We are a young company that rents cleaning equipment to clinics, schools and care homes. Their rooms must be disinfected at night, and nobody can stay to push a lamp about. We need a self-driving indoor robot that carries UV-C light through empty rooms, and the first units must be with users this year.

It has to light worktops up to 900 mm high from above. The light must go out when somebody comes in, from whatever side. It must not drive down a stair. It works on hard floors and is wiped with disinfectant every day. Two people lift it into a van. It backs into our existing charging dock, and nothing on the robot may stand further back than its charging contacts.

The maker is a small sheet-metal and machine shop. Its deburring drum takes nothing longer than 300 mm, and two fitters assemble with hand tools.

| Need | Target or limit |
|---|---|
| Volume | 60 a year |
| Length × width | at most 600 × 550 mm |
| Height | at most 1,950 mm |
| Mass | at most 55 kg |
| Supply and average power | 24 V, 200 W |
| Run time with the light on | 3 h |
| UV-C, 1 m in front | at least 150 µW/cm² |
| Speed on clear corridors | at least 0.8 m/s |
| Door sills | 8 mm |
| Ramps, also held without power | 5° |
| Push at 1.5 m height without falling over | 40 N |
| Emergency stop | ISO 13850, 0.6 to 1.7 m above the floor |
| Dock contacts | 30 mm apart, 75 mm above the floor |
| Build cost | at most €6,000 |
| First tooling | at most €10,000 |

## Design

## What the floor and a careless hand ask

The mass budget is 45 kg (441 N). Where weight helps I use that figure. For wheel loads I use a heavier tally of 480 N.

- **Sill:** a 75 mm castor wheel meets an 8 mm edge. The front pair carries 130 N and needs 130 × √(2·37.5·8 − 8²) / (37.5 − 8) = 102 N of push.
- **Ramp:** 480 × sin 5° = 42 N.
- **Hand on the mast:** 40 N at 1.5 m is 60 N·m about the floor.

## Choices weighed

| Question | Chosen | Rejected, and why |
|---|---|---|
| Light | three 20 W low-pressure tubes | LEDs: at about 5 % efficiency, the same 21 W of UV-C takes some 400 W |
| Drive axle | mid-length; turns within a 570 mm circle | 160 mm further back: 870 mm circle |
| Drive wheels | sprung, between four castors | rigid: a dip between the castors leaves them hanging |
| Mast | through the body to the floor plate | foot on the deck: 46 N·m on screws 60 mm apart is 770 N |
| Battery | lithium iron phosphate, 7 kg | lead-acid, about 20 kg: 58 kg in all |
| Shells | vacuum-formed | injection moulds for three large shells would exceed the tooling limit |

## Light within 200 W

A 20 W tube gives about 7 W of UV-C, or an estimated 67 µW/cm² at 1 m. Two give 134, which is short; three give about 200. They stand on a polished panel with their lower ends at 1,031 mm, above the worktops. Each has a 24 V ballast of 0.9 A, 69 W together, so no mains voltage is made for them.

The 25.6 V, 30 Ah pack holds 768 Wh. Work stops at a tenth of the charge, which leaves 768 × 0.9 / 200 = 3.5 h.

## Grip against steadiness

The springs have to share the weight well. Load on the tyres gives grip; load on the castors steadies the mast. Two springs of 35 N and about 40 N of the unit's own weight put 110 N on each tyre and leave 260 N on the castors. At a friction of 0.6 the tyres pull 0.6 × 220 = 132 N.

| Each drive wheel | Needs | Has |
|---|---|---|
| 8 mm sill | 102 × 0.0825 / 2 = 4.2 N·m | 5 rated, 12 peak |
| 5° ramp | 1.7 N·m | 5 rated; brake 3 |
| Speed | 0.8 m/s | 117 rpm on 165 mm: 1.0 m/s |

I buy sealed hub wheels with motor, encoder and brake inside, which saves designing a gearbox for 60 robots. Each sits in a milled carrier on two 12 mm posts with ball bushes, and travels 10 mm up and down between rubber stops. Each castor is rated at 60 kg, more than the whole robot.

## A tall mast on a small base

The mast is a 110 × 40 × 2 mm aluminium box, gripped at the floor plate and at the top plate, 317 mm apart. The 40 N push puts 40 × 1,466 / 317 = 185 N on the upper brackets.

About 20 N at 1.5 m already lifts a pair of castors (260 × 0.125 / 1.5 = 22 N). Eight skids, 12 mm above the floor, then catch the robot. With the castors swung outward it leans about 11° sideways first. The centre of mass, an estimated 266 mm up, is then still 157 mm inside the skid's edge, so falling over takes 441 × 157 / 1,500 = 46 N.

One stop button faces upward on the mast's back. Facing rearward, it would lift the rear castors at a press of roughly 260 × 0.14 / 0.95 = 38 N. Somebody in front can't reach it, so a second stands on top of the camera head, above the front castors. The lamps shine on that one, and plastic would grow brittle there: its head and collar are aluminium. It fits the head as it is, with the vent 45 mm to the side.

## Seeing stairs, walls and people

A laser scanner turns in a 33 mm slot round the body, with the mast, four pillars and a cable duct as its only large obstructions. A scanner on the deck would have the camera post close in front of it. A depth camera looks ahead from the post.

Eight floor sensors guard the corners. Going forward with the castors trailing, one is over a drop about 80 mm before any wheel. At 0.4 m/s the robot would need 0.4 × 0.05 + 0.4² / (2 × 1.5) = 0.073 m to stop, which leaves only 7 mm. The normal limit is therefore 0.3 m/s, which needs 0.3 × 0.05 + 0.3² / (2 × 1.5) = 0.045 m and leaves 35 mm, but lengthens the rounds. Backward it is 0.2 m/s.

That is on the level with trailing castors. Down a 5° ramp the brakes keep 73 − 42 = 31 N, and 0.3 m/s needs 0.3 × 0.05 + 0.3² / (2 × 0.63) = 0.086 m, so ramps need a limit of 0.2 m/s (0.042 m). Just after a change of direction the castors lead, and the warning shrinks to about 40 mm forward and 10 backward: a creep speed until they have swung round is to be worked out. Neither limit is set yet.

Four presence sensors of 110° face front, rear and both sides. Their contacts lie in series with the lamp relay's coil, so a sensor without power also puts the lamps out. Either contact of either stop button stops the drives by itself.

## Pieces a sheet-metal shop can make sixty times

| Pieces | Material | Process |
|---|---|---|
| Floor plate, 6 mm | mild steel S235 | laser, tapped, reamed |
| Castor and mast brackets | mild steel S235 | laser, folded |
| Middle and top plate 5 mm, upper tray 2 mm | aluminium 5052-H32 | laser, drilled or tapped |
| Skirts, top cover | ASA, 3 mm wall | vacuum-formed with 2° draft, routed |
| Deck | stainless steel 304 | laser, polished |
| Mast, uprights | aluminium 6063-T6 | sawn, drilled or tapped |
| Lamp panel, battens | aluminium 5052-H32 | laser, folded, bright-anodised |
| Carriers, mast cap | aluminium 6061-T6 | milled |
| Slot pillars, spring seats | aluminium 6061-T6 | turned |
| Guide posts | hardened shaft steel | turned |
| Camera post | mild steel S235 | sawn, welded |
| Head, service panel, shelf | steel DC01 | laser; head and panel folded |
| Stop housing, lamp end covers | PA12 | powder-printed, painted |
| Skids | acetal (POM) | turned |

Flat plates on uprights need no tooling. Threads in thin sheet are clinch nuts or standoffs. Pieces over 300 mm, such as the plates, deck, shelf and lamp panel, are too long for the drum, so a hand deburring tool breaks their edges.

## Leads, assembly and service

Motor cables leave through the hollow axles and roll in a loop as the wheels move. A 32 mm duct behind the mast takes the looms past the scanner slot. All that mast, head and cover carry plugs into one junction, except the camera, which goes to the computer.

Build upward from the floor plate: posts, castor brackets, drive units, shelf, service panel, then the plates. The mast drops in from above, and its lower brackets are tightened on it before they are screwed to the floor plate. The castors follow. The battery slides in from the front and comes out again with the front skirt and one clamp off; to drive out the skirt's upper screws, the top cover is lifted first. The top cover goes on over the mast near the end, before the lamps.

Two people lift the robot by two tubular handles on the deck; without them they would have only skirts and mast to hold. Each has two M6 screws, put in from below through top plate and deck while the sides are open. A leg takes 480 / 4 = 120 N, at most 73 mm from its column. In a 60 mm strip of the 5 mm plate that is 120 × 73 / (60 × 5² / 6) = 35 MPa, and the sheet yields at about 160. Even a single M5 column joint would carry the full weight at 480 / 14.2 = 34 MPa.

## Check against the brief

| Target | Verdict |
|---|---|
| 60 a year | not shown: no piece needs a hard mould, but the two fitters' hours for five robots a month are to be worked out |
| First units this year | not shown: delivery times of hub wheels, shells and coded sockets are to be asked for |
| 600 × 550 mm | met: 529 × 478, over contacts and safety edge; if the skirts widen for the skids, they must stay within 550 |
| 1,950 mm high | met: 1,750 |
| 55 kg | met: 45 budgeted, 49 by the heavier tally, without cables, for which 6 remain; weigh the first unit |
| 24 V, 200 W | supply met; average power to be tested |
| 3 h | met by calculation: 3.5 h at 200 W |
| 150 µW/cm² | to be tested; estimate 200 |
| Worktops lit from above | met: tubes start at 1,031 mm |
| 0.8 m/s | met, 1.0, only on mapped straight runs clear of stairs |
| 8 mm sill | met by calculation: 102 of 132 N; to be tried on wet floors |
| 5° ramp | met: brakes hold 2 × 3 / 0.0825 = 73 N against 42 |
| 40 N push | missed until the side skids stand further out: met sideways by calculation only for a slow push, 46 N; sudden pushes and other directions to be tested |
| Light out for people; no stairs | to be tested, stairs only once the lower speeds are set |
| Emergency stop | heights met, about 0.98 m at the back and 0.75 m in front; circuit to be assessed to ISO 13850 |
| Dock | contacts met: 30 apart, 75 high, contacts rearmost, 7 mm beyond the skirt; whether the dock can charge this pack, to 29.2 V, is a question to the buyer |
| Daily wiping | to be tested; the deck is sealed round the mast, the scanner slot is open, and the mast's gap in the middle plate below it still needs a seal |
| Cost and tooling | not costed; formed shells, bought hub wheels and laser-cut plates serve them; quotes must come in before release |

Weak spots: the robot rocks on to its skids at a light push, and a 10 mm sill would take nearly all its grip. A sudden shove may tip it over them, so the side skids must stand further out; how far is to be worked out, and the skirts may have to widen. The lamps shine forward, so it must turn to light a whole room. The PA12 lamp end covers, the ASA top cover and the red of the front stop button lie in the lamps' light, so their ageing has to be watched: samples are to be aged first, and any piece that grows brittle must be made of metal or shielded. The junction's coded sockets have to be built to order.

The model that follows still has the side skids in their old place. I hold back its release until they stand further out.

design.py (build123d, millimetres) builds the pieces and their assembly, and ends with product, the parts list, where each made piece names the folder of its shop programs. Its other words: bodies: what moves as one, the first standing still; joins: how the copies of a body hold; joints: a tree, each at 0 in the pose drawn; stops: copies that meet at the end of a range; rolls: how it runs on the floor; springs: their two ends; cables: drawn only; order: each copy with the way it comes from, and how far; show: about six seconds of the product at work; along: threaded on before the wire is fixed; yearly: how many are made in a year; spec: the ratings, loads, sizes and flows of such a product; drives: what moves each axis. Part 1 of 3:

FILE: design.py
"""UV-C disinfection robot: a differential-drive base with a camera post and three open lamps on a mast.

The front is toward -y; the origin lies on the floor, midway between the drive wheels.
"""

import functools
import math

from build123d import *


HEIGHT = 1750
RIGHT, LEFT, BACK, FRONT, UP, DOWN = (1, 0, 0), (-1, 0, 0), (0, 1, 0), (0, -1, 0), (0, 0, 1), (0, 0, -1)
SIDES = (-1, 1)
CLEAR = {3: 3.4, 4: 4.5, 5: 5.5, 6: 6.6}  # clearance holes, ISO 273 medium
PITCH = {3: 0.5, 4: 0.7, 5: 0.8, 6: 1.0}
CLINCH = {3: 4.2, 4: 5.4}  # holes for self-clinching nuts, which give all thin sheet its threads

# Every outline of the base is a rounded rectangle about the same four corner centres.
CORNER_X, CORNER_Y = 55, 85


def four(x, y, about=(0, 0)):
    return [(about[0] + sx * x, about[1] + sy * y) for sx in SIDES for sy in SIDES]


def mirrored(*points):
    return [(side * x, y) for side in SIDES for x, y in points]


def on_corner(radius, angle, end=-1):
    """A point of the right front (end -1) or right rear (end 1) corner, at an angle from the robot's long axis."""
    return CORNER_X + radius * math.sin(math.radians(angle)), end * (CORNER_Y + radius * math.cos(math.radians(angle)))


# Shells
WALL, DRAFT = 3, 2
SLOPE = math.tan(math.radians(DRAFT))
SKIRT_Z, SKIRT_H, SKIRT_R, SKIRT_EDGE = 25, 227, 168, 8
LEDGE_R, LEDGE_SCREW_R = 137, 144
SEAM_Y, SEAM_GAP = -35, 1
BUMPER_R, BUMPER_H, BUMPER_EDGE, BUMPER_END_R, BUMPER_BLEND = 180, 94, 20, 55, 8
EDGE_H, EDGE_T, EDGE_WRAP, EDGE_LEAD_D, EDGE_LEAD_X = 13, 4, 20, 8, 25
FRONT_LEDGE_SCREWS = mirrored((CORNER_X + LEDGE_SCREW_R, -70), on_corner(LEDGE_SCREW_R, 55))
REAR_LEDGE_SCREWS = mirrored(*[(CORNER_X + LEDGE_SCREW_R, y) for y in (0, 30, 75)], on_corner(LEDGE_SCREW_R, 20, 1))
LEDGE_SCREWS = FRONT_LEDGE_SCREWS + REAR_LEDGE_SCREWS
SEAM_STRIP_W, SEAM_STRIP_H, SEAM_STRIP_T, SEAM_STRIP_Z = 44, 168, 2, 128
FRONT_SEAM_SCREWS = [(-12, 72), (-12, 8)]  # from the middle of the strip
REAR_SEAM_SCREWS = [(12, 72), (12, -72)]
SONAR_Z, SONAR_D, SONAR_L = 168, 33, 22
PANEL_HOLE, PANEL_THREAD = 22.3, 22  # IEC 60947-5-1 mounting hole
WINDOW_W, WINDOW_H, WINDOW_R, WINDOW_Z = 96, 174, 8, 145  # round the service panel
COVER_Z, COVER_H, COVER_R, COVER_EDGE, RIM_R, RIM_SCREW_R = 285, 77, 165, 10, 129, 145
RIM_SCREWS = mirrored(*[on_corner(RIM_SCREW_R, angle, end) for angle in (28, 63) for end in SIDES])
LIGHT_ANGLE, LIGHT_Z, LIGHT_W, LIGHT_H = 48, 322, 110, 18
DIFFUSER_ARC, DIFFUSER_H, DIFFUSER_T = 46, 30, 2
LIGHT_R = COVER_R - (LIGHT_Z - COVER_Z) * SLOPE
DIFFUSER_R = LIGHT_R - WALL - 0.1

# Frame
FLOOR_Z, FLOOR_T, FLOOR_R, NOSE_R = 28, 6, 158, 173  # the floor plate's nose backs the safety edge
FLOOR_TOP = FLOOR_Z + FLOOR_T
WHEEL_WELL_X, WHEEL_WELL_Y, CASTOR_WELL_R, LEAD_NOTCH = 153, 80, 62, 14
SKIDS, SKID_D, SKID_H, SKID_NOSE, SKID_SINK = four(50, 231) + four(202, 91), 22, 16, 3, (10, 5)
# Two floor sensors guard each corner: one beyond the castor, one outboard of the tyre's tread.
# At whatever angle it meets a drop, one of them is over it 80 before a wheel going forward, and 50 going backward.
CLIFF_SENSORS, CLIFF_L = mirrored((110, -235), (201, -150), (195, 125), (88, 226)), 30
PLATE_T, PLATE_R = 5, 152
MIDDLE_TOP = SKIRT_Z + SKIRT_H - WALL
MIDDLE_Z = MIDDLE_TOP - PLATE_T
BAY_H = MIDDLE_Z - FLOOR_TOP
COLUMN_X, COLUMN_Y = 125, 183
COLUMNS = four(COLUMN_X, COLUMN_Y)
PROFILE, PROFILE_SLOT, PROFILE_CORE, PROFILE_WALL, PROFILE_ROOM = 20, 6, 9, 1.8, 11
END_THREAD, END_DRILL = 16, 20
PILLAR_D, PILLAR_H = 30, 40
TRAY_Z, TRAY_T, TRAY_R = MIDDLE_TOP + PILLAR_H, 2, 158
TRAY_TOP = TRAY_Z + TRAY_T
DECK_T, GASKET_T, GASKET_SQUEEZED = 1.5, 2, 1.5  # the deck runs on under the cover's rim, which seals on it
DECK_TOP = COVER_Z + COVER_H - WALL - GASKET_SQUEEZED
DECK_Z = DECK_TOP - DECK_T
TOP_Z = DECK_Z - PLATE_T
TOP_WINDOWS, TOP_WINDOW_W, TOP_WINDOW_L = mirrored((80, -15)), 130, 200
ACCESS_D = 9
STUD_L, STUD_IN = 70, 12
DECK_SCREWS = mirrored((112, -140), (170, 70))
HANDLE_X, HANDLE_Y, HANDLE_L, HANDLE_D, HANDLE_H, HANDLE_LEG_D, HANDLE_THREAD = 152, 10, 250, 20, 50, 16, 12  # the legs stand beyond the top plate's windows, near the columns
HANDLE_SCREWS = four(HANDLE_X, HANDLE_L / 2, (0, HANDLE_Y))
DUCT, DUCT_D, DUCT_WALL, DUCT_OVER = (80, 200), 32, 1.5, 2  # takes the looms past the laser slot, behind the mast

# Hub servo wheels, 6.5 inch, with lengths outward from the carrier's face
TRACK, TYRE_D, TYRE_W, TYRE_CROWN = 360, 165, 44, 10
AXLE_Z = TYRE_D / 2
HUB_D, HUB_START, HUB_WALL, HUB_BOSS_D, HUB_END = 128, 8, 4, 40, 56
HUB_FACE = HUB_START + TYRE_W
CARRIER_X = TRACK / 2 - HUB_START - TYRE_W / 2
AXLE_D, AXLE_PLAY, AXLE_PITCH, AXLE_TAIL, AXLE_BORE, COLLAR_D = 16, 0.03, 1.5, 43, 9, 25
AXLE_FLAT, AXLE_FLAT_L, AXLE_WASHER, AXLE_NUT = 1, 22, (30, 17, 3), (24, 8)

# Suspension and castors
TRAVEL = 10
BUSH_D, BUSH_L, BUSH_BOND = 21, 57, 0.04  # LM12LUU ball bush
CARRIER_T, CARRIER_L, CARRIER_H, CARRIER_R = 30, 124, BUSH_L, 2
SET_SCREW_PITCH, SET_SCREW_L, LEAD_IN = 12, 12, 0.5
GUIDE_D, GUIDE_Y, SPIGOT_D, SPIGOT_L, SPIGOT_GRIP = 12, 48, 9, 5.5, 0.03  # each post is pressed into a reamed hole of the floor plate
GUIDES = four(CARRIER_X - CARRIER_T / 2, GUIDE_Y)
BUFFER_D, BUFFER_T = 24, 3
CARRIER_Z = FLOOR_TOP + BUFFER_T + TRAVEL
SPRING_Z = CARRIER_Z + CARRIER_H + BUFFER_T
# 1.2 N/mm and 35 N each as fitted put 110 N on each tyre, and leave 260 N on the castors to steady the mast.
SPRING_D, SPRING_WIRE, SPRING_COILS, SPRING_L, SPRING_FREE = 22, 1.8, 11, 60, 90
SEAT_D, SEAT_H, SEAT_NOSE_D, SEAT_BORE = 28, 8, 16, 12.1
CLIP_Z, CLIP_GROOVE, CLIP_D, CLIP_T, CLIP_PLAY = SPRING_Z + SPRING_L + SEAT_H, 10, 20, 1.2, 0.1  # DIN 6799; its groove fixes the preload
CASTOR_Y, CASTOR_H, CASTOR_PLATE, CASTOR_T, CASTOR_HOLES = 160, 100, 58, 2.5, 42
CASTORS = four(COLUMN_X, CASTOR_Y)
ROLLER_D, ROLLER_W, ROLLER_CROWN, TRAIL = 75, 24, 6, 20
CASTOR_SCREWS = [hole for castor in CASTORS for hole in four(CASTOR_HOLES / 2, CASTOR_HOLES / 2, castor)]
MOUNT_T, MOUNT_W, MOUNT_TOE, MOUNT_WALL, MOUNT_END, MOUNT_SCREW = 5, 60, 64, 98, 196, (18, 75)  # castor brackets, from the axle outward
MOUNT_TOP = CASTOR_H + MOUNT_T
MOUNT_SCREWS = [(x + side * MOUNT_SCREW[0], math.copysign(MOUNT_SCREW[1], y)) for x, y in CASTORS for side in SIDES]
UPRIGHT_L = MIDDLE_Z - MOUNT_TOP
GUARD_X, GUARD_W, GUARD_Y, GUARD_H, GUARD_T, GUARD_FOOT, GUARD_APRON = 182, 49, 90, 150, 1, 18, 50
GUARD_HOLES = four(12, GUARD_Y + 11)
GUARD_SCREWS = [(side * GUARD_X + x, y) for side in SIDES for x, y in GUARD_HOLES]

# Mast and lamps
MAST_W, MAST_D, MAST_WALL, MAST_R, MAST_Y = 110, 40, 2, 4, 165
MAST_FRONT, MAST_BACK, MAST_PLAY = MAST_Y - MAST_D / 2, MAST_Y + MAST_D / 2, 0.8
CAP_T, CAP_PLUG, CAP_WALL, CAP_SCREW_X, CAP_SCREW_DROP = 3, 14, 6, 30, 7
MAST_Z = FLOOR_TOP  # it stands on the floor plate
MAST_L = HEIGHT - CAP_T - MAST_Z
BRACKET_T, BRACKET_H, BRACKET_FOOT, BRACKET_HOLES, BRACKET_SCREW_X, BRACKET_SCREW_Y = 3, 60, 36, (24, 48), 24, 10
BRACKET_FLOAT = 6.6  # wide holes let the brackets close on the mast
BRACKET_STUD_D, BRACKET_STUD_L, BRACKET_STUD_PLAIN, STUD_HEAD_D, STUD_HEAD_H = 5, 15, 2.7, 7.8, 1.1  # PEM HFH-M5-15, clinched into a hole of its own diameter
STUD_SEAT_D, STUD_SEAT_DEPTH = 10, 1.5  # flat seats in the top plate take the press's punch and keep the studs' heads under the deck
BRACKET_STUDS = four(MAST_W / 2 + BRACKET_SCREW_X, BRACKET_SCREW_Y, (0, MAST_Y))
BRACKET_SCREWS = four(MAST_W / 2 + BRACKET_T - BRACKET_SCREW_X, BRACKET_SCREW_Y, (0, MAST_Y))
# The lower brackets go in after the mast, up through notches in the castor wells; their feet are screwed to the floor plate's underside
BRACKET_Z, BRACKET_NOTCH_X, BRACKET_NOTCH_W = FLOOR_Z - BRACKET_T, MAST_W / 2 - BRACKET_T - 1, MAST_D + 2
MAST_SCREW_Z = [BRACKET_Z + h for h in BRACKET_HOLES] + [TOP_Z - h for h in BRACKET_HOLES]
RIVET_NUT_D, RIVET_NUT_L = 7, 12
TRUNK_Z, TRUNK_HOLE = 320, 25  # the mast's own leads come out of its back, over the upper tray
SEAL_W, SEAL_T, SEAL_GRIP = 5, 2, 0.5  # round the mast, on the deck
# A housing on the mast's back, out of the light, carries the stop button on its top, so that a blow on it goes down into the wheels, and the brake release on its rear
STOP_Z, STOP_Y, RELEASE_DROP, HOUSING_LEAD_DROP, HOUSING_HOLE = 950, 28, 70, 60, 22.5
HOUSING_W, HOUSING_D, HOUSING_H, HOUSING_WALL, HOUSING_R, HOUSING_FLANGE_W, HOUSING_FLANGE_T = 56, 52, 100, 3, 6, 96, 4
HOUSING_SCREWS = four(38, 38, (0, -HOUSING_H / 2))
BAND_Z, BAND_H, BAND_T, SADDLE_W, SADDLE_T = 1656, 12, 0.8, 50, 2
BANK_Z, BANK_W, BANK_L, BANK_T, BANK_STEP, BANK_R = 1326, 252, 612, 2, 18, 4
BANK_SCREWS = four(42, 275)
LAMP_PITCH, LAMP_D, LAMP_L, LAMP_PINS, LAMP_PIN_D, LAMP_OFF = 95, 26, 589.8, 12.7, 2.4, 22  # T8 tube, G13 caps
FITTINGS = [(-LAMP_PITCH, BANK_STEP), (0, 0), (LAMP_PITCH, BANK_STEP)]  # across, and back from the mast's face
BATTEN_W, BATTEN_D, BATTEN_T, BATTEN_SCREW_Z, BALLAST_SCREW_Z = 54, 24, 1, 200, 60
STANDOFF_D, FEED_HOLE, FEED_Z, FEED_SIDE_Y = 7.1, 10, -130, 174
HOLDER_Z, HOLDER_T, HOLDER_SCREW_X, HOLDER_SCREW_BACK, HOLDER_FOOT, HOLDER_SNOUT = LAMP_L / 2 + 0.3, 9, 8, 7, 3, 2.5
END_W, END_H, END_D, END_OVER, END_R, END_EDGE, END_WALL = 58, 48, 40, 5, 18, 4, 2
END_SCREW_X, END_SCREW_Y = 14, 13

# Camera post, head and antennas
POST_Y, POST_W, POST_D, POST_WALL, POST_R = -162, 60, 40, 2, 4
FOOT_W, FOOT_D, FOOT_T, FOOT_R, POST_HOLE = 120, 84, 5, 8, 32
FOOT_SCREWS = four(44, 30)
FLANGE_W, FLANGE_D, HEAD_SCREWS = 100, 56, mirrored((41, 0))
HEAD_Z, HEAD_W, HEAD_D, HEAD_H, HEAD_T, HEAD_LIP, HOOD_R = 648.5, 168, 80, 76, 1.5, 18, 3
POST_L = HEAD_Z - DECK_TOP - 2 * FOOT_T
LENS_Z, LENSES = 38, [(-53, 11), (-37, 11), (-24, 7)]
FRONT_PRESENCE_X, FRONT_PRESENCE_D, FRONT_PRESENCE_THREAD = 35, 13, 10  # it looks the way that the lamps shine
HOOD_TOP_SCREWS, HOOD_SIDE_SCREWS = four(68, 29), mirrored((28, 11))
HOOD_VENT, PRESENCE_Y, PRESENCE_THREAD = (26, 4), 8, 12
HOOD_VENT_X, HOOD_STOP_Y = 45, 4.5  # the front stop button stands straight above its lead, which rises between the other four
HEAD_CABLE_Y, HEAD_CABLE_HOLE, CABLE_HOLE = 6, 18, 14
CAMERA_X, CAMERA_W, CAMERA_SIZE, CAMERA_SCREW_X = -38, 66, 25, 22.5
CAMERA_BACK = -HEAD_D / 2 + HEAD_T + 0.5 + CAMERA_SIZE
CAMERA_BRACKET_W, CAMERA_BRACKET_H, CAMERA_BRACKET_FOOT = 140, 50, 26
ANTENNAS, ANTENNA_H, ANTENNA_D, ANTENNA_NECK_D, ANTENNA_NECK_H, SMA_HOLE, SMA_L = mirrored((85, 120)), 212, 18, 13, 76, 6.5, 15

# Battery, shelf and service panel
BATTERY_W, BATTERY_L, BATTERY_H = 150, 240, 130
STOP_W, STOP_H, STOP_FOOT, STOP_T, STOP_SCREWS, CLAMP_LIP = 100, 28, 20, 2, mirrored((35, 13)), 28
PAD_W, PAD_H, PAD_T, PAD_SQUEEZED, PAD_Z = 90, 20, 6, 4, 16  # foam on all sides and on top takes up the pack's tolerance
CLAMP_H = BATTERY_H + PAD_SQUEEZED
SHELF_SPACER_L, SHELF_T, SHELF_W, SHELF_L, SHELF_Y = 70, 2, 224, 354, -39
SHELF_Z = MOUNT_TOP + SHELF_SPACER_L
SHELF_TOP = SHELF_Z + SHELF_T
SHELF_POST_Y, MOTOR_CABLE_Y, SHELF_NOTCH = 116, 20, (80, 30)
SHELF_POSTS = four(COLUMN_X - CASTOR_HOLES / 2, SHELF_POST_Y)  # on the castor brackets
SERVICE_Y, SERVICE_W, SERVICE_T, SERVICE_FLANGE, SERVICE_SCREW = 236, 110, 2, 34, (35, 24)
SERVICE_SCREWS = mirrored((SERVICE_SCREW[0], SERVICE_Y - SERVICE_SCREW[1]))
SWITCH_Z, MAIN_SWITCH_X, BREAKER_X, BREAKER, BREAKER_THREAD, REAR_SONAR_Z = 210, 25, (-35, -10), (14, 26, 30), 10, 115
FAN_Z, FAN_SIZE, FAN_T, FAN_HOLES, VENT_W, VENT_PITCH, VENTS = 163, 60, 15, 50, 3.5, 7, 7
BLOCK_Z, BLOCK_W, BLOCK_H, BLOCK_T, BLOCK_R, BLOCK_SCREW_X, BLOCK_SINK = 75, 84, 26, 14, 4, 34, (8, 4)
CONTACT_X, CONTACT_D, CONTACT_T, CONTACT_STUD, CONTACT_CLEAR = 15, 20, 10, 26, 20  # their faces are the robot's rearmost point
SCANNER_Y, SCANNER_D, SCANNER_BASE, SCANNER_H, SCANNER_SCREW_R = -120, 70, 15, 35, 27
SCANNER_SCREWS = [(SCANNER_SCREW_R * math.sin(math.radians(a)), SCANNER_SCREW_R * math.cos(math.radians(a))) for a in (0, 120, 240)]
BOARD_W, BOARD_L, BOARD_T, BOARD_Y, BOARD_LIFT, BOARD_HOLE = 120, 92, 1.6, -166, 6, 3.2  # at the shelf's front edge, in a hand's reach
BOARD_SCREWS = four(BOARD_W / 2 - 4, BOARD_L / 2 - 4) + [(0, end * (BOARD_L / 2 - 4)) for end in SIDES]
CLIFF_PLUGS = mirrored(*[(45.5 - 11.5 * n, -40) for n in range(4)])
BOARD_PLUGS = {"supply": (52, -4), "safety": (24, 36), "deck": (-38, 38), "contactor": (50, 18), "lamp relay": (-53, 24), "controller": (-16, 38), "fan": (-53, 8),
               "edge": (53, -25), "front sonar": (0, -30), "rear sonar": (-53, -5), **{f"cliff {n}": place for n, place in enumerate(CLIFF_PLUGS, 1)}}
BOARD_STANDOFF_D = 4.2

# Bought electronics: where each stands, its case (x, y, z), its M4 lugs, and its sockets (place on the case, way out)
LUG, LUG_T, SOCKET, SOCKET_OUT = 12, 2, 9, 5
JUNCTION_LEADS = ["right light", "left light", "front presence", "right presence", "left presence", "lamp 3", "stop", "lamp 2", "release", "lamp 1", "rear presence"]
JUNCTION_PITCH = 22
UNITS = {
    "controller": dict(at=(0, MOTOR_CABLE_Y, SHELF_TOP), case=(96, 120, 30), lugs=four(35, 66),
                       sockets={"left": ((-48, 0, 20), LEFT), "right": ((48, 0, 20), RIGHT), "plus": ((48, -45, 13), RIGHT),
                                "minus": ((-48, -45, 13), LEFT), "bus": ((48, 45, 13), RIGHT), "stop": ((-16, -60, 13), FRONT)}),
    "contactor": dict(at=(80, -85, SHELF_TOP), case=(30, 30, 36), lugs=[(0, -21), (0, 21)],
                      sockets={"in": ((15, -5, 13), RIGHT), "out": ((15, 7, 13), RIGHT), "branch": ((15, 7, 28), RIGHT),
                               "coil": ((-15, -7, 13), LEFT), "precharge": ((-15, 7, 13), LEFT)}),
    "lamp relay": dict(at=(-80, 100, SHELF_TOP), case=(30, 30, 36), lugs=[(0, -21), (0, 21)],
                       sockets={"in": ((-15, 0, 28), LEFT), "minus": ((-15, -10, 13), LEFT), "out": ((15, 10, 23), RIGHT), "coil": ((15, -5, 23), RIGHT)}),
    "fuse": dict(at=(99, -180, SHELF_TOP), case=(20, 40, 20), lugs=[(0, -26), (0, 26)],
                 sockets={"in": ((0, -15, 20), UP), "control": ((0, 0, 20), UP), "out": ((0, 15, 20), UP)}),
    "charge fuse": dict(at=(75, -180, SHELF_TOP), case=(20, 40, 20), lugs=[(0, -26), (0, 26)], sockets={"pack": ((0, -15, 20), UP), "diode": ((0, 15, 20), UP)}),
    "charge diode": dict(at=(65, 116, SHELF_TOP), case=(30, 30, 16), lugs=mirrored((21, 0)), sockets={"anode": ((0, 15, 9), BACK), "cathode": ((0, -15, 9), FRONT)}),
    "minus bar": dict(at=(-90, -170, SHELF_TOP), case=(20, 56, 20), lugs=[(0, -34), (0, 34)],
                      sockets={name: ((0, y, 20), UP) for name, y in (("battery", -20), ("board", -10), ("controller", 10), ("lamps", 20))}),
    "computer": dict(at=(0, -30, TRAY_TOP), case=(130, 100, 40), lugs=four(71, 35),
                     sockets={"supply": ((50, 50, 14), BACK), "board": ((30, 50, 14), BACK), "bus": ((10, 50, 14), BACK), "scanner": ((-20, 50, 14), BACK),
                              "network": ((-50, 50, 14), BACK), "camera": ((-25, -50, 14), FRONT)}),
    "router": dict(at=(-130, 20, TRAY_TOP), case=(60, 90, 26), lugs=[(0, -51), (0, 51)],
                   sockets={"supply": ((30, 35, 9), RIGHT), "network": ((30, 20, 14), RIGHT), "left": ((-20, 45, 14), BACK), "right": ((20, 45, 14), BACK)}),
    "converter": dict(at=(130, -100, TRAY_TOP), case=(46, 70, 25), lugs=[(0, -41), (0, 41)],
                      sockets={"in": ((15, 35, 14), BACK), "computer": ((-23, 15, 14), LEFT), "router": ((-15, 35, 14), BACK)}),
    # All that mast, camera post and top cover carry, except the camera, plugs in here, from the robot's right side, before the top cover goes on.
    # These sockets face outward in two staggered rows, with a finger's room between them and 55 to the cover. The front stop button's faces forward.
    "junction": dict(at=(135, 65, TRAY_TOP), case=(30, 126, 42), lugs=[(0, -69), (0, 69)],
                     sockets={**{name: ((-15, y, 24), LEFT) for name, y in (("computer", -22), ("safety", 0), ("deck", 22), ("lamps", 44))}, "converter": ((10, -63, 14), FRONT), "front stop": ((-8, -63, 34), FRONT),
                              **{name: ((15, (n - 5) * JUNCTION_PITCH / 2, 11 + n % 2 * JUNCTION_PITCH), RIGHT) for n, name in enumerate(JUNCTION_LEADS)}}),
}
BATTERY_SOCKETS = {name: ((x, -BATTERY_L / 2, z), FRONT) for name, x, z in (("plus", 60, 111), ("minus", -60, 111), ("charge plus", 60, 91), ("charge minus", -60, 91))}


def lugs(*names):
    return [(UNITS[name]["at"][0] + x, UNITS[name]["at"][1] + y) for name in names for x, y in UNITS[name]["lugs"]]


SHELF_LUGS = lugs("controller", "contactor", "lamp relay", "fuse", "charge fuse", "charge diode", "minus bar")
TRAY_LUGS = lugs("computer", "router", "converter", "junction")
BATTERY_CLAMPS = [Pos(0, 0, FLOOR_TOP) * Rot(0, 0, turn) * Pos(0, BATTERY_L / 2 + PAD_SQUEEZED) for turn in (180, 0)]  # front and rear
BATTERY_STOPS = [Pos(0, 0, FLOOR_TOP) * Rot(0, 0, turn) * Pos(0, BATTERY_W / 2 + PAD_SQUEEZED) for turn in (90, -90)]  # left and right
STOP_HOLES = [tuple((stop * Pos(*screw)).position)[:2] for stop in BATTERY_CLAMPS + BATTERY_STOPS for screw in STOP_SCREWS]


# Features and sketches that several pieces share

def at(point, way=UP):
    """A place whose z axis points the given way."""
    return Location(Plane(origin=point, z_dir=way))


def shifted(points, dx=0, dy=0):
    return [(x + dx, y + dy) for x, y in points]


def plan(radius, mode=Mode.ADD):
    return RectangleRounded(2 * (CORNER_X + radius), 2 * (CORNER_Y + radius), radius, mode=mode)


def circles(points, d):
    with Locations(*points):
        Circle(d / 2, mode=Mode.SUBTRACT)


def holes(places, d, depth=None):
    with Locations(*places):
        Hole(d / 2, depth)


def blind_threads(places, d, thread, drill):
    """Tapped holes with their tap drill's extra depth and point."""
    core = d - PITCH[d]
    with Locations(*places):
        Cylinder(d / 2, thread, align=(Align.CENTER, Align.CENTER, Align.MAX), mode=Mode.SUBTRACT)
        Cylinder(core / 2, drill, align=(Align.CENTER, Align.CENTER, Align.MAX), mode=Mode.SUBTRACT)
        with Locations((0, 0, -drill)):
            Cone(0, core / 2, 0.3 * core, align=(Align.CENTER, Align.CENTER, Align.MAX), mode=Mode.SUBTRACT)


def mast_opening():
    with Locations((0, MAST_Y)):
        RectangleRounded(MAST_W + 2 * MAST_PLAY, MAST_D + 2 * MAST_PLAY, MAST_R, mode=Mode.SUBTRACT)


def driver_notches():
    """Let a driver down to the skirts' screws."""
    for x, y in LEDGE_SCREWS:
        outward = Vector(x - math.copysign(CORNER_X, x), y - max(-CORNER_Y, min(y, CORNER_Y))).normalized()
        SlotCenterPoint(Vector(x, y) + outward * ACCESS_D, (x, y), ACCESS_D, mode=Mode.SUBTRACT)


def half_section(profile):
    """The sketch of a turned piece from its (diameter, z) corners."""
    with BuildSketch(Plane.XZ) as section:
        with BuildLine():
            Polyline(*[(d / 2, z) for d, z in profile], close=True)
        make_face()
    return section.sketch


def folded_section(plane, middle_line, t, radius=None):
    """The section of folded sheet about its middle line; the inside radius is one thickness unless given."""
    with BuildSketch(plane) as section:
        with BuildLine() as line:
            FilletPolyline(*middle_line, radius=(radius or t) + t / 2)
        trace(line.edges(), line_width=t)
    return section.sketch


def disc(d, z0, z1, mode=Mode.ADD):
    with Locations((0, 0, z0)):
        Cylinder(d / 2, z1 - z0, align=(Align.CENTER, Align.CENTER, Align.MIN), mode=mode)


def ring_sketch(outside, bore):
    with BuildSketch() as ring:
        Circle(outside / 2)
        Circle(bore / 2, mode=Mode.SUBTRACT)
    return ring.sketch


# Shells: vacuum-formed ASA, routed and drilled. z = 0 is each shell's lower edge.

def skirt_wall(way, z, across=0, inset=0):
    """A place on a flat of the skirt, at height z above the floor, its axis along the outward normal."""
    reach = SKIRT_R - inset - (z - SKIRT_Z) * SLOPE
    origin = (way[0] * (CORNER_X + reach), across, z) if way[0] else (across, way[1] * (CORNER_Y + reach), z)
    return Location(Plane(origin=origin, x_dir=(0, way[0], 0) if way[0] else (-way[1], 0, 0), z_dir=(way[0], way[1], SLOPE)))


def seam_screws(pattern):
    return [skirt_wall((side, 0), SEAM_STRIP_Z, SEAM_Y) * Pos(side * y, up) for side in SIDES for y, up in pattern]


def bumper_line(radius):
    """The bumper's front, corners and ends, which curl into the skirt's sides."""
    end_x = CORNER_X + BUMPER_R - BUMPER_END_R
    end_r = CORNER_X + radius - end_x
    Line((-CORNER_X, -CORNER_Y - radius), (CORNER_X, -CORNER_Y - radius))
    for side in SIDES:
        RadiusArc((side * CORNER_X, -CORNER_Y - radius), (side * (CORNER_X + radius), -CORNER_Y), -side * radius)
        RadiusArc((side * (CORNER_X + radius), -CORNER_Y), (side * end_x, -CORNER_Y + end_r), -side * end_r)
    Line((-end_x, -CORNER_Y + end_r), (end_x, -CORNER_Y + end_r))


def shell_body(radius, height, edge, inset=0, below=0):
    """A drafted body with a rounded top edge; with an inset, the room inside it."""
    with BuildPart() as body:
        with BuildSketch(Plane.XY.offset(-below)):
            plan(radius - inset + below * SLOPE)
        extrude(amount=height - inset + below, taper=DRAFT)
        fillet(body.edges().group_by(Axis.Z)[-1], edge - inset)
    return body.part


@functools.cache
def front_body(inset=0, below=0):
    """The skirt's body with the bumper blended into it."""
    with BuildPart() as body:
        with BuildSketch(Plane.XY.offset(-below)):
            with BuildLine():
                bumper_line(BUMPER_R - inset + below * SLOPE)
            make_face()
        extrude(amount=BUMPER_H - inset + below, dir=UP, taper=DRAFT)
        fillet(body.edges().group_by(Axis.Z)[-1], BUMPER_EDGE - inset)
        add(shell_body(SKIRT_R, SKIRT_H, SKIRT_EDGE, inset, below))
        fillet(body.edges(Select.NEW).filter_by(lambda edge: edge.bounding_box().max.Z > 0), BUMPER_BLEND + inset)
    return body.part


SKIRT = Pos(0, 0, SKIRT_Z)
EDGE_LEAD = at((EDGE_LEAD_X, -CORNER_Y - BUMPER_R + EDGE_H / 2 * SLOPE, EDGE_H / 2), (0, -1, SLOPE))


def make_front_skirt():
    with BuildPart() as skirt:
        add(front_body())
        add(front_body(WALL, 10), mode=Mode.SUBTRACT)
        split(bisect_by=Plane.XZ.offset(-SEAM_Y + SEAM_GAP / 2), keep=Keep.TOP)
        with BuildSketch(Plane.XY.offset(SKIRT_H)):
            plan(LEDGE_R)
        extrude(amount=2 * WALL, both=True, mode=Mode.SUBTRACT)
        holes([(x, y, SKIRT_H) for x, y in FRONT_LEDGE_SCREWS], CLEAR[4], 2 * WALL)
        holes([SKIRT.inverse() * place for place in seam_screws(FRONT_SEAM_SCREWS)], CLEAR[4], 2 * WALL)
        holes([SKIRT.inverse() * skirt_wall(FRONT, SONAR_Z)], PANEL_THREAD + 0.5, 2 * WALL)
        holes([EDGE_LEAD], EDGE_LEAD_D, 2 * WALL)
    return skirt.part


def make_rear_skirt():
    with BuildPart() as skirt:
        add(shell_body(SKIRT_R, SKIRT_H, SKIRT_EDGE))
        add(shell_body(SKIRT_R, SKIRT_H, SKIRT_EDGE, WALL, 10), mode=Mode.SUBTRACT)
        split(bisect_by=Plane.XZ.offset(-SEAM_Y - SEAM_GAP / 2), keep=Keep.BOTTOM)
        with BuildSketch(Plane.XY.offset(SKIRT_H)):
            plan(LEDGE_R)
        extrude(amount=2 * WALL, both=True, mode=Mode.SUBTRACT)
        with BuildSketch(Plane.XZ.offset(-CORNER_Y - SKIRT_R)):
            with Locations((0, WINDOW_Z - SKIRT_Z)):
                RectangleRounded(WINDOW_W, WINDOW_H, WINDOW_R)
        extrude(amount=SKIRT_H * SLOPE + 2 * WALL, mode=Mode.SUBTRACT)
        holes([(x, y, SKIRT_H) for x, y in REAR_LEDGE_SCREWS], CLEAR[4], 2 * WALL)
        holes([SKIRT.inverse() * place for place in seam_screws(REAR_SEAM_SCREWS)], CLEAR[4], 2 * WALL)
    return skirt.part


def light_window(side):
    """The middle of a status light's window in the top cover, its axis pointing outward and level."""
    x, y = on_corner(LIGHT_R, LIGHT_ANGLE)
    way = Vector(side * (x - CORNER_X), y + CORNER_Y).normalized()
    return Plane(origin=(side * x, y, LIGHT_Z - COVER_Z), x_dir=Vector(UP).cross(way), z_dir=way)


def make_top_cover():
    with BuildPart() as cover:
        add(shell_body(COVER_R, COVER_H, COVER_EDGE))
        add(shell_body(COVER_R, COVER_H, COVER_EDGE, WALL, 10), mode=Mode.SUBTRACT)
        with BuildSketch(Plane.XY.offset(COVER_H)):
            plan(RIM_R)
        extrude(amount=2 * WALL, both=True, mode=Mode.SUBTRACT)
        with BuildSketch(*[light_window(side) for side in SIDES]):
            SlotOverall(LIGHT_W, LIGHT_H)
        extrude(amount=LIGHT_H, both=True, mode=Mode.SUBTRACT)
        holes([(x, y, COVER_H) for x, y in RIM_SCREWS], CLEAR[4], 2 * WALL)
    return cover.part


def make_rim_gasket():
    with BuildPart() as gasket:
        with BuildSketch():
            plan(PLATE_R)
            plan(RIM_R + 0.5, Mode.SUBTRACT)
            circles(RIM_SCREWS, CLEAR[5])
        extrude(amount=GASKET_T)
    return gasket.part


def curved_strip(radius, t, height, arc):
    """A strip bent about an upright axis at x = -radius; the middle of its outer face is the origin."""
    with BuildPart() as strip:
        with BuildSketch(Plane(origin=(-radius, 0, 0), x_dir=Vector(RIGHT).rotate(Axis.Z, -arc / 2), z_dir=Vector(FRONT).rotate(Axis.Z, -arc / 2))):
            with Locations((radius - t / 2, 0)):
                Rectangle(t, height)
        revolve(axis=Axis((-radius, 0, 0), UP), revolution_arc=arc)
    return strip.part


def make_diffuser():
    return curved_strip(DIFFUSER_R, DIFFUSER_T, DIFFUSER_H, DIFFUSER_ARC)


def make_seam_strip():
    with BuildPart() as strip:
        with BuildSketch():
            RectangleRounded(SEAM_STRIP_W, SEAM_STRIP_H, 4)
            circles(FRONT_SEAM_SCREWS + REAR_SEAM_SCREWS, CLINCH[4])
        extrude(amount=SEAM_STRIP_T)
    return strip.part


# Frame

def make_floor_plate():
    with BuildPart() as plate:
        with BuildSketch() as outline:
            plan(NOSE_R)
            Rectangle(2 * (CORNER_X + FLOOR_R), CORNER_Y + NOSE_R + 1, align=(Align.CENTER, Align.MAX), mode=Mode.INTERSECT)
            plan(FLOOR_R)
            with Locations(*mirrored((WHEEL_WELL_X + FLOOR_R / 2, 0))):
                RectangleRounded(FLOOR_R, 2 * WHEEL_WELL_Y, 6, mode=Mode.SUBTRACT)
            circles(CASTORS, 2 * CASTOR_WELL_R)
            with Locations(*mirrored(((BRACKET_NOTCH_X + COLUMN_X) / 2, MAST_Y))):
                RectangleRounded(COLUMN_X - BRACKET_NOTCH_X, BRACKET_NOTCH_W, 3, mode=Mode.SUBTRACT)
            fillet(outline.vertices().filter_by(lambda v: abs(abs(v.Y) - WHEEL_WELL_Y) < 0.1 and abs(v.X) > CORNER_X + FLOOR_R - 1
                                                or abs(math.hypot(abs(v.X) - COLUMN_X, v.Y - CASTOR_Y) - CASTOR_WELL_R) < 0.1), 3)
            with Locations((EDGE_LEAD_X, -CORNER_Y - NOSE_R)):
                SlotCenterToCenter(LEAD_NOTCH, LEAD_NOTCH, rotation=90, mode=Mode.SUBTRACT)
            circles(CLIFF_SENSORS, PRESENCE_THREAD + 0.5)
            circles(GUIDES, SPIGOT_D)
            circles(SERVICE_SCREWS, CLEAR[4])
            circles(MOUNT_SCREWS, 6)
            circles(BRACKET_SCREWS + SKIDS, 5)
            circles(STOP_HOLES + GUARD_SCREWS, 4)
        extrude(amount=FLOOR_T)
    return plate.part


def make_castor_bracket():
    """Steps up from the floor plate to carry a castor, an upright and the shelf; the origin lies on the floor, level with the axle."""
    mid, across = MOUNT_T / 2, CASTOR_HOLES / 2
    step = [(MOUNT_TOE, FLOOR_TOP + mid), (MOUNT_WALL - mid, FLOOR_TOP + mid), (MOUNT_WALL - mid, CASTOR_H + mid), (MOUNT_END, CASTOR_H + mid)]
    with BuildPart() as bracket:
        extrude(folded_section(Plane.YZ, step, MOUNT_T), amount=MOUNT_W / 2, both=True)
        holes(mirrored(MOUNT_SCREW), CLEAR[6])
        holes(four(across, across, (0, CASTOR_Y)), 5)
        holes(mirrored((across, SHELF_POST_Y)), CLEAR[5])
        with Locations(at((0, COLUMN_Y, CASTOR_H), DOWN)):
            CounterSinkHole(CLEAR[5] / 2, 2.24 * 5 / 2, counter_sink_angle=90)
    return bracket.part


SKID_PROFILE = [(SKID_SINK[0], -SKID_H), (SKID_D - 2 * SKID_NOSE, -SKID_H), (SKID_D, SKID_NOSE - SKID_H), (SKID_D, 0),
                (CLEAR[5], 0), (CLEAR[5], SKID_SINK[1] - SKID_H), (SKID_SINK[0], SKID_SINK[1] - SKID_H)]


def make_skid():
    with BuildPart() as skid:
        revolve(half_section(SKID_PROFILE), Axis.Z)
    return skid.part


def make_wheel_guard():
    """Keeps a tyre's spray out of the bay; its apron hangs on the inner side, toward -x."""
    mid, relief = GUARD_T / 2, 4 * GUARD_T
    leg = [(GUARD_Y - mid, GUARD_H - mid), (GUARD_Y - mid, mid), (GUARD_Y + GUARD_FOOT, mid)]
    apron_x = -GUARD_W / 2 - relief + mid
    with BuildPart() as guard:
        extrude(folded_section(Plane.YZ, [(-y, z) for y, z in reversed(leg)] + leg, GUARD_T), amount=GUARD_W / 2, both=True)
        extrude(folded_section(Plane.XZ, [(0, GUARD_H - mid), (apron_x, GUARD_H - mid), (apron_x, GUARD_H - GUARD_APRON)], GUARD_T), amount=GUARD_Y - relief, both=True)
        holes(GUARD_HOLES, CLEAR[4])
    return guard.part


def profile_outline():
    """20 x 20 slotted profile with a solid core."""
    half, lip, core = PROFILE / 2, PROFILE / 2 - PROFILE_WALL, PROFILE_CORE / 2
    flank = [(PROFILE_SLOT / 2, half), (PROFILE_SLOT / 2, lip), (PROFILE_ROOM / 2, lip), (PROFILE_ROOM / 2, lip - 1), (core - 1.5, core)]
    side = [(half, half), *flank, *[(-x, y) for x, y in reversed(flank)]]
    return [point for turn in (lambda x, y: (x, y), lambda x, y: (-y, x), lambda x, y: (-x, -y), lambda x, y: (y, -x)) for point in (turn(*p) for p in side)]


def make_upright():
    with BuildPart() as upright:
        with BuildSketch():
            Polygon(*profile_outline(), align=None)
        extrude(amount=UPRIGHT_L)
        blind_threads([at((0, 0, UPRIGHT_L)), at((0, 0, 0), DOWN)], 5, END_THREAD, END_DRILL)
    return upright.part


def make_middle_plate():
    with BuildPart() as plate:
        with BuildSketch():
            plan(PLATE_R)
            mast_opening()
            circles(COLUMNS, CLEAR[5])
            circles(GUIDES, CLEAR[6])
            circles(SERVICE_SCREWS, CLEAR[4])
            circles(shifted(SCANNER_SCREWS, dy=SCANNER_Y), CLEAR[3])
            circles([(0, SCANNER_Y)], TRUNK_HOLE)
            circles([DUCT], DUCT_D + 0.2)
            circles(LEDGE_SCREWS, 4)
        extrude(amount=PLATE_T)
    return plate.part


PILLAR_PROFILE = [(CLEAR[5], 0), (PILLAR_D - 1, 0), (PILLAR_D, 0.5), (PILLAR_D, PILLAR_H - 0.5), (PILLAR_D - 1, PILLAR_H), (CLEAR[5], PILLAR_H)]


def make_slot_pillar():
    with BuildPart() as pillar:
        revolve(half_section(PILLAR_PROFILE), Axis.Z)
    return pillar.part


def make_upper_tray():
    with BuildPart() as tray:
        with BuildSketch():
            plan(TRAY_R)
            mast_opening()
            circles(COLUMNS, CLEAR[5])
            circles(LEDGE_SCREWS, ACCESS_D)
            circles([DUCT], DUCT_D + 1)
            circles(TRAY_LUGS, CLINCH[4])
        extrude(amount=TRAY_T)
    return tray.part


def make_top_plate():
    with BuildPart() as plate:
        with BuildSketch():
            plan(PLATE_R)
            mast_opening()
            with Locations(*TOP_WINDOWS):
                RectangleRounded(TOP_WINDOW_W, TOP_WINDOW_L, 20, mode=Mode.SUBTRACT)
            driver_notches()
            circles([(0, POST_Y)], TRUNK_HOLE)
            circles(ANTENNAS, SMA_HOLE)
            circles(shifted(FOOT_SCREWS, dy=POST_Y), 5)
            circles(RIM_SCREWS + DECK_SCREWS, 4)
            circles(HANDLE_SCREWS, CLEAR[6])
        extrude(amount=PLATE_T)
        with Locations(*[(x, y, PLATE_T) for x, y in COLUMNS]):
            CounterSinkHole(CLEAR[5] / 2, 2.24 * 5 / 2, counter_sink_angle=90)
        with Locations(*[(x, y, PLATE_T) for x, y in BRACKET_STUDS]):
            CounterBoreHole(BRACKET_STUD_D / 2, STUD_SEAT_D / 2, STUD_SEAT_DEPTH)
    return plate.part


def make_deck():
    with BuildPart() as deck:
        with BuildSketch():
            plan(PLATE_R)
            mast_opening()
            driver_notches()
            circles([(0, POST_Y)], POST_HOLE)
            circles(ANTENNAS, SMA_HOLE)
            circles(shifted(FOOT_SCREWS, dy=POST_Y), CLEAR[5])
            circles(DECK_SCREWS + RIM_SCREWS, CLEAR[4])
            circles(HANDLE_SCREWS, CLEAR[6])
        extrude(amount=DECK_T)
    return deck.part


def make_mast_seal():
    with BuildPart() as seal:
        with BuildSketch():
            RectangleRounded(MAST_W + 2 * SEAL_W, MAST_D + 2 * SEAL_W, MAST_R + SEAL_W)
            RectangleRounded(MAST_W - 2 * SEAL_GRIP, MAST_D - 2 * SEAL_GRIP, MAST_R - SEAL_GRIP, mode=Mode.SUBTRACT)
        extrude(amount=SEAL_T)
    return seal.part


def make_handle():
    """A tube on two tapped legs; z = 0 is the deck."""
    with BuildPart() as handle:
        with Locations((0, 0, HANDLE_H)):
            Cylinder(HANDLE_D / 2, HANDLE_L + HANDLE_D, rotation=(90, 0, 0))
        with Locations(*[(0, end * HANDLE_L / 2) for end in SIDES]):
            disc(HANDLE_LEG_D, 0, HANDLE_H)
            disc(6, 0, HANDLE_THREAD, Mode.SUBTRACT)
    return handle.part


def make_shelf():
    with BuildPart() as shelf:
        with BuildSketch():
            with Locations((0, SHELF_Y)):
                RectangleRounded(SHELF_W, SHELF_L, 6)
            with Locations(*mirrored((SHELF_W / 2, MOTOR_CABLE_Y))):
                RectangleRounded(*SHELF_NOTCH, 6, mode=Mode.SUBTRACT)
            circles(SHELF_POSTS, CLEAR[5])
            circles(SHELF_LUGS, CLINCH[4])
            circles(shifted(BOARD_SCREWS, dy=BOARD_Y), BOARD_STANDOFF_D)
        extrude(amount=SHELF_T)
    return shelf.part


def make_battery_pad():
    with BuildPart() as pad:
        with BuildSketch():
            RectangleRounded(PAD_W, PAD_H, 3)
        extrude(amount=PAD_T)
    return pad.part


def angle_section(foot, height, t):
    """An angle across x: its upright's outer face on y = 0, its foot on z = 0 toward +y."""
    return folded_section(Plane.YZ, [(t / 2, height), (t / 2, t / 2), (foot, t / 2)], t)


def make_battery_stop():
    with BuildPart() as stop:
        extrude(angle_section(STOP_FOOT, STOP_H, STOP_T), amount=STOP_W / 2, both=True)
        holes(STOP_SCREWS, CLEAR[4])
    return stop.part


def make_battery_clamp():
    """A tall stop whose lip holds the pack down."""
    mid = STOP_T / 2
    with BuildPart() as clamp:
        extrude(folded_section(Plane.YZ, [(-CLAMP_LIP, CLAMP_H + mid), (mid, CLAMP_H + mid), (mid, mid), (STOP_FOOT, mid)], STOP_T), amount=STOP_W / 2, both=True)
        holes(STOP_SCREWS, CLEAR[4])
    return clamp.part


def make_service_panel():
    """The origin is the foot of its outer face."""
    mid = SERVICE_T / 2
    face = lambda x, z: at((x, 0, z - FLOOR_TOP), BACK)
    with BuildPart() as panel:
        extrude(folded_section(Plane.YZ, [(-SERVICE_FLANGE, mid), (-mid, mid), (-mid, BAY_H - mid), (-SERVICE_FLANGE, BAY_H - mid)], SERVICE_T), amount=SERVICE_W / 2, both=True)
        holes(shifted(SERVICE_SCREWS, dy=-SERVICE_Y), CLINCH[4])
        holes([face(MAIN_SWITCH_X, SWITCH_Z), face(0, REAR_SONAR_Z)], PANEL_HOLE)
        holes([face(x, SWITCH_Z) for x in BREAKER_X], BREAKER_THREAD + 0.3)
        holes([face(side * CONTACT_X, BLOCK_Z) for side in SIDES], CONTACT_CLEAR)
        holes([face(x, z) for x, z in four(FAN_HOLES / 2, FAN_HOLES / 2, (0, FAN_Z))], CLEAR[4])
        holes([face(side * BLOCK_SCREW_X, BLOCK_Z) for side in SIDES], CLINCH[4])
        with BuildSketch(Plane.XZ):
            with Locations((0, FAN_Z - FLOOR_TOP)):
                with GridLocations(0, VENT_PITCH, 1, VENTS):
                    SlotOverall(FAN_HOLES - 10, VENT_W)
        extrude(amount=SERVICE_T, mode=Mode.SUBTRACT)
    return panel.part


def make_contact_block():
    with BuildPart() as block:
        with BuildSketch():
            RectangleRounded(BLOCK_W, BLOCK_H, BLOCK_R)
            circles(mirrored((CONTACT_X, 0)), CLEAR[6])
        extrude(amount=BLOCK_T)
        with Locations(*[(side * BLOCK_SCREW_X, 0, BLOCK_T) for side in SIDES]):
            CounterBoreHole(CLEAR[4] / 2, BLOCK_SINK[0] / 2, BLOCK_SINK[1])
    return block.part


CONTACT_PROFILE = [(0, -CONTACT_STUD), (4.6, -CONTACT_STUD), (6, -CONTACT_STUD + 0.7), (6, 0), (CONTACT_D, 0), (CONTACT_D, CONTACT_T - 1), (CONTACT_D - 2, CONTACT_T), (0, CONTACT_T)]


def make_charge_contact():
    with BuildPart() as contact:
        revolve(half_section(CONTACT_PROFILE), Axis.Z)
    return contact.part


def make_power_board():
    with BuildPart() as board:
        with BuildSketch():
            Rectangle(BOARD_W, BOARD_L)
            circles(BOARD_SCREWS, BOARD_HOLE)
        extrude(amount=BOARD_T)
    return board.part


# Drive units: z runs outward along the axle from the carrier's face and y is up

def make_motor_axle():
    """The hub wheel's fixed part: its hollow axle with stator, encoder and brake, which are drawn as one drum."""
    with BuildPart() as axle:
        disc(AXLE_D, -AXLE_TAIL, -CARRIER_T)
        disc(AXLE_D - AXLE_PLAY, -CARRIER_T, 0)
        disc(COLLAR_D, 0, HUB_FACE)
        disc(HUB_D - 2 * HUB_WALL - 1, HUB_START + HUB_WALL + 0.1, HUB_FACE - HUB_WALL - 0.1)
        disc(AXLE_BORE, -AXLE_TAIL, HUB_START, Mode.SUBTRACT)
        with Locations((0, AXLE_D / 2, -CARRIER_T / 2)):  # flat for the set screws
            Box(AXLE_D, 2 * AXLE_FLAT, AXLE_FLAT_L, mode=Mode.SUBTRACT)
    return axle.part


def make_motor_hub():
    with BuildPart() as hub:
        disc(HUB_D, HUB_START, HUB_FACE)
        disc(HUB_BOSS_D, HUB_FACE, HUB_END)
        disc(HUB_D - 2 * HUB_WALL, HUB_START + HUB_WALL, HUB_FACE - HUB_WALL, Mode.SUBTRACT)
        disc(COLLAR_D + 0.1, HUB_START, HUB_FACE + 1, Mode.SUBTRACT)
    return hub.part


CARRIER_LOW = CARRIER_Z - AXLE_Z
CARRIER_HIGH = CARRIER_LOW + CARRIER_H
SET_SCREWS_Z = [-CARRIER_T / 2 + side * SET_SCREW_PITCH / 2 for side in SIDES]


def make_carrier():
    with BuildPart() as carrier:
        with BuildSketch():
            with Locations((0, CARRIER_LOW)):
                RectangleRounded(CARRIER_L, CARRIER_H, CARRIER_R, align=(Align.CENTER, Align.MIN))
            Circle(AXLE_D / 2, mode=Mode.SUBTRACT)
        extrude(amount=-CARRIER_T)
        holes([at((side * GUIDE_Y, 0, -CARRIER_T / 2), BACK) for side in SIDES], BUSH_D)
        with Locations(*[at((0, 0, z), BACK) for z in SET_SCREWS_Z]):
            disc(6, 0, CARRIER_HIGH, Mode.SUBTRACT)
        rims = carrier.edges().filter_by(GeomType.CIRCLE)
        chamfer(rims.filter_by(lambda rim: abs(rim.radius - AXLE_D / 2) < 0.01).group_by(Axis.Z)[-1]
                + rims.filter_by(lambda rim: abs(rim.radius - BUSH_D / 2) < 0.01).group_by(Axis.Y)[-1], LEAD_IN)
    return carrier.part


GROOVE_Z = CLIP_Z - FLOOR_TOP - CLIP_PLAY

SPIGOT_PROFILE = [(SPIGOT_D - 0.6, -SPIGOT_L), (SPIGOT_D + SPIGOT_GRIP, 0.6 - SPIGOT_L), (SPIGOT_D + SPIGOT_GRIP, 0), (GUIDE_D, 0)]


def make_guide_post():
    """z = 0 is the shoulder that stands on the floor plate."""
    with BuildPart() as post:
        revolve(half_section([(0, -SPIGOT_L), *SPIGOT_PROFILE, (GUIDE_D, BAY_H - LEAD_IN), (GUIDE_D - 2 * LEAD_IN, BAY_H), (0, BAY_H)]), Axis.Z)
        extrude(Pos(0, 0, GROOVE_Z) * ring_sketch(CLIP_D, CLIP_GROOVE), amount=CLIP_T + CLIP_PLAY, mode=Mode.SUBTRACT)
        blind_threads([at((0, 0, BAY_H)), at((0, 0, -SPIGOT_L), DOWN)], 6, END_THREAD, END_DRILL)
    return post.part


SEAT_NOSE = SPRING_L - TRAVEL
SEAT_PROFILE = [(SEAT_BORE, -SEAT_NOSE), (SEAT_NOSE_D - 1, -SEAT_NOSE), (SEAT_NOSE_D, -SEAT_NOSE + 0.5), (SEAT_NOSE_D, 0), (SEAT_D - 1, 0), (SEAT_D, 0.5), (SEAT_D, SEAT_H), (SEAT_BORE, SEAT_H)]


def make_spring_seat():
    """Bears on a clip of its post; its nose guides the spring and is the upper stop."""
    with BuildPart() as seat:
        revolve(half_section(SEAT_PROFILE), Axis.Z)
    return seat.part


def make_ring(outside, bore, length):
    with BuildPart() as ring:
        extrude(ring_sketch(outside, bore), amount=length)
    return ring.part


def make_buffer():
    return make_ring(BUFFER_D, GUIDE_D + 0.4, BUFFER_T)


def make_spring():
    return make_ring(SPRING_D, SPRING_D - 2 * SPRING_WIRE, SPRING_L)


def make_seat_clip():  # DIN 6799
    with BuildPart() as clip:
        with BuildSketch():
            add(ring_sketch(CLIP_D, CLIP_GROOVE))
            Rectangle(CLIP_D, 0.85 * CLIP_GROOVE, align=(Align.MIN, Align.CENTER), mode=Mode.SUBTRACT)
        extrude(amount=CLIP_T)
    return clip.part


def make_tyre():
    with BuildPart() as tyre:
        extrude(ring_sketch(TYRE_D, HUB_D), amount=TYRE_W)
        fillet(tyre.edges().filter_by(GeomType.CIRCLE).group_by(SortBy.RADIUS)[-1], TYRE_CROWN)
    return tyre.part


# Castors, with the origin on the floor under the swivel

RACE_Z = CASTOR_H - 8


def make_castor_plate():
    with BuildPart() as plate:
        with BuildSketch(Plane.XY.offset(CASTOR_H)):
            RectangleRounded(CASTOR_PLATE, CASTOR_PLATE, 6)
            circles(four(CASTOR_HOLES / 2, CASTOR_HOLES / 2), CLEAR[5])
        extrude(amount=-CASTOR_T)
        disc(40, RACE_Z, CASTOR_H)
        disc(10, RACE_Z - 6, RACE_Z)  # king pin
        disc(16, RACE_Z - 8, RACE_Z - 5.1)
    return plate.part


def make_castor_fork():
    with BuildPart() as fork:
        disc(38, RACE_Z - 5, RACE_Z - 0.05)
        holes([(0, 0)], 10.1)
        with BuildSketch(*[Plane.YZ.offset(side * (ROLLER_W / 2 + 1.5)) for side in SIDES]) as cheek:
            Polygon((-14, RACE_Z - 4), (TRAIL - 6, ROLLER_D / 2 - 8), (TRAIL + 10, ROLLER_D / 2 - 8), (TRAIL + 6, ROLLER_D - 10), (14, RACE_Z - 4), align=None)
            fillet(cheek.vertices().group_by(Axis.Y)[0], 5)
        extrude(amount=1, both=True)
        with Locations((0, TRAIL, ROLLER_D / 2)):
            Cylinder(4, ROLLER_W + 8, rotation=(0, 90, 0))
    return fork.part


def make_castor_wheel():
    with BuildPart() as wheel:
        extrude(ring_sketch(ROLLER_D, 8.1), amount=ROLLER_W / 2, both=True)
        fillet(wheel.edges().filter_by(GeomType.CIRCLE).group_by(SortBy.RADIUS)[-1], ROLLER_CROWN)
    return wheel.part


# Mast and lamp bank

MAST = Pos(0, MAST_Y, MAST_Z)
MAST_SIDE_NUTS = [at((side * MAST_W / 2, MAST_Y, z), (side, 0, 0)) for z in MAST_SCREW_Z for side in SIDES]
MAST_FRONT_NUTS = [at((x, MAST_FRONT, BANK_Z + z), FRONT) for x, z in BANK_SCREWS]
MAST_BACK_NUTS = [at((x, MAST_BACK, STOP_Z + z), BACK) for x, z in HOUSING_SCREWS]
MAST_NUTS = MAST_SIDE_NUTS + MAST_FRONT_NUTS + MAST_BACK_NUTS
TRUNK = at((0, MAST_BACK, TRUNK_Z), BACK)
HOUSING_LEAD = at((0, MAST_BACK, STOP_Z - HOUSING_LEAD_DROP), BACK)
FEED_PLACES = [at((side * MAST_W / 2, FEED_SIDE_Y, BANK_Z + FEED_Z), (side, 0, 0)) for side in SIDES]
MIDDLE_FEED = at((0, MAST_FRONT, BANK_Z + FEED_Z), FRONT)
CAP_SCREW_PLACES = [at((side * CAP_SCREW_X, MAST_BACK, HEIGHT - CAP_T - CAP_SCREW_DROP), BACK) for side in SIDES]
SADDLE_LEAD = at((0, MAST_BACK, BAND_Z - 2 * BAND_H), BACK)
MAST_HOLES = [(MAST_NUTS, RIVET_NUT_D), ([TRUNK, HOUSING_LEAD], TRUNK_HOLE), (FEED_PLACES + [SADDLE_LEAD], FEED_HOLE),
              ([MIDDLE_FEED], 2 * FEED_HOLE), (CAP_SCREW_PLACES, CLEAR[3])]


def make_mast():
    with BuildPart() as mast:
        with BuildSketch():
            RectangleRounded(MAST_W, MAST_D, MAST_R)
            RectangleRounded(MAST_W - 2 * MAST_WALL, MAST_D - 2 * MAST_WALL, MAST_R - MAST_WALL, mode=Mode.SUBTRACT)
        extrude(amount=MAST_L)
        for places, d in MAST_HOLES:
            holes([MAST.inverse() * place for place in places], d, 2 * MAST_WALL)
    return mast.part


PLUG_W, PLUG_D = MAST_W - 2 * MAST_WALL - 1, MAST_D - 2 * MAST_WALL - 0.6


def make_mast_cap():
    """z = 0 lies on the mast's end."""
    with BuildPart() as cap:
        with BuildSketch():
            RectangleRounded(MAST_W, MAST_D, MAST_R)
        extrude(amount=CAP_T)
        with BuildSketch():
            RectangleRounded(PLUG_W, PLUG_D, MAST_R)
            RectangleRounded(PLUG_W - 2 * CAP_WALL, PLUG_D - 2 * CAP_WALL, CAP_WALL, mode=Mode.SUBTRACT)
        extrude(amount=-CAP_PLUG)
        holes([at((side * CAP_SCREW_X, PLUG_D / 2, -CAP_SCREW_DROP), BACK) for side in SIDES], 3, 2 * CAP_WALL)
    return cap.part


def make_mast_bracket():
    with BuildPart() as bracket:
        extrude(angle_section(BRACKET_FOOT, BRACKET_H, BRACKET_T), amount=MAST_D / 2, both=True)
        holes(mirrored((BRACKET_SCREW_Y, BRACKET_SCREW_X)), BRACKET_FLOAT)
        holes([at((0, 0, z), FRONT) for z in BRACKET_HOLES], BRACKET_FLOAT)
    return bracket.part


STOP_SEAT, RELEASE_SEAT = Pos(0, STOP_Y, 0), Location(Plane(origin=(0, HOUSING_D, -RELEASE_DROP), x_dir=RIGHT, z_dir=BACK))


def make_stop_housing():
    """Open toward the mast; the origin lies on the mast's back, level with the housing's top."""
    hanging = (Align.CENTER, Align.MIN, Align.MAX)
    with BuildPart() as housing:
        Box(HOUSING_W, HOUSING_D, HOUSING_H, align=hanging)
        fillet(housing.edges().filter_by(lambda edge: edge.center().Y > 0), HOUSING_R)
        with BuildSketch(Plane.XZ):
            RectangleRounded(HOUSING_FLANGE_W, HOUSING_H, HOUSING_R, align=(Align.CENTER, Align.MAX))
            circles(HOUSING_SCREWS, CLEAR[5])
        extrude(amount=-HOUSING_FLANGE_T)
        with BuildPart(mode=Mode.SUBTRACT) as room:
            with Locations((0, 0, -HOUSING_WALL)):
                Box(HOUSING_W - 2 * HOUSING_WALL, HOUSING_D - HOUSING_WALL, HOUSING_H - 2 * HOUSING_WALL, align=hanging)
            fillet(room.edges().filter_by(lambda edge: edge.center().Y > 0), HOUSING_R - HOUSING_WALL)
        holes([STOP_SEAT, RELEASE_SEAT], HOUSING_HOLE, 2 * HOUSING_WALL)
    return housing.part


def make_lamp_panel():
    """The origin lies on the mast's face, at the lamps' mid-height."""
    mid, hug = BANK_T / 2, MAST_W / 2 + 0.5 + BANK_T / 2
    wing = [(hug, -mid), (hug, BANK_STEP - mid), (BANK_W / 2, BANK_STEP - mid)]
    face = lambda x, z: at((x, 0, z), FRONT)
    with BuildPart() as panel:
        extrude(folded_section(Plane.XY, [(-x, y) for x, y in reversed(wing)] + wing, BANK_T), amount=BANK_L / 2, both=True)
        fillet(panel.edges().filter_by(Axis.Y).filter_by(lambda edge: abs(edge.center().X) > BANK_W / 2 - 1), BANK_R)
        holes([face(x, z) for x, z in BANK_SCREWS], CLEAR[5])
        holes([face(x, end * BATTEN_SCREW_Z) for x, _ in FITTINGS for end in SIDES], STANDOFF_D)
        holes([face(x, FEED_Z) for x, _ in FITTINGS], FEED_HOLE)
    return panel.part
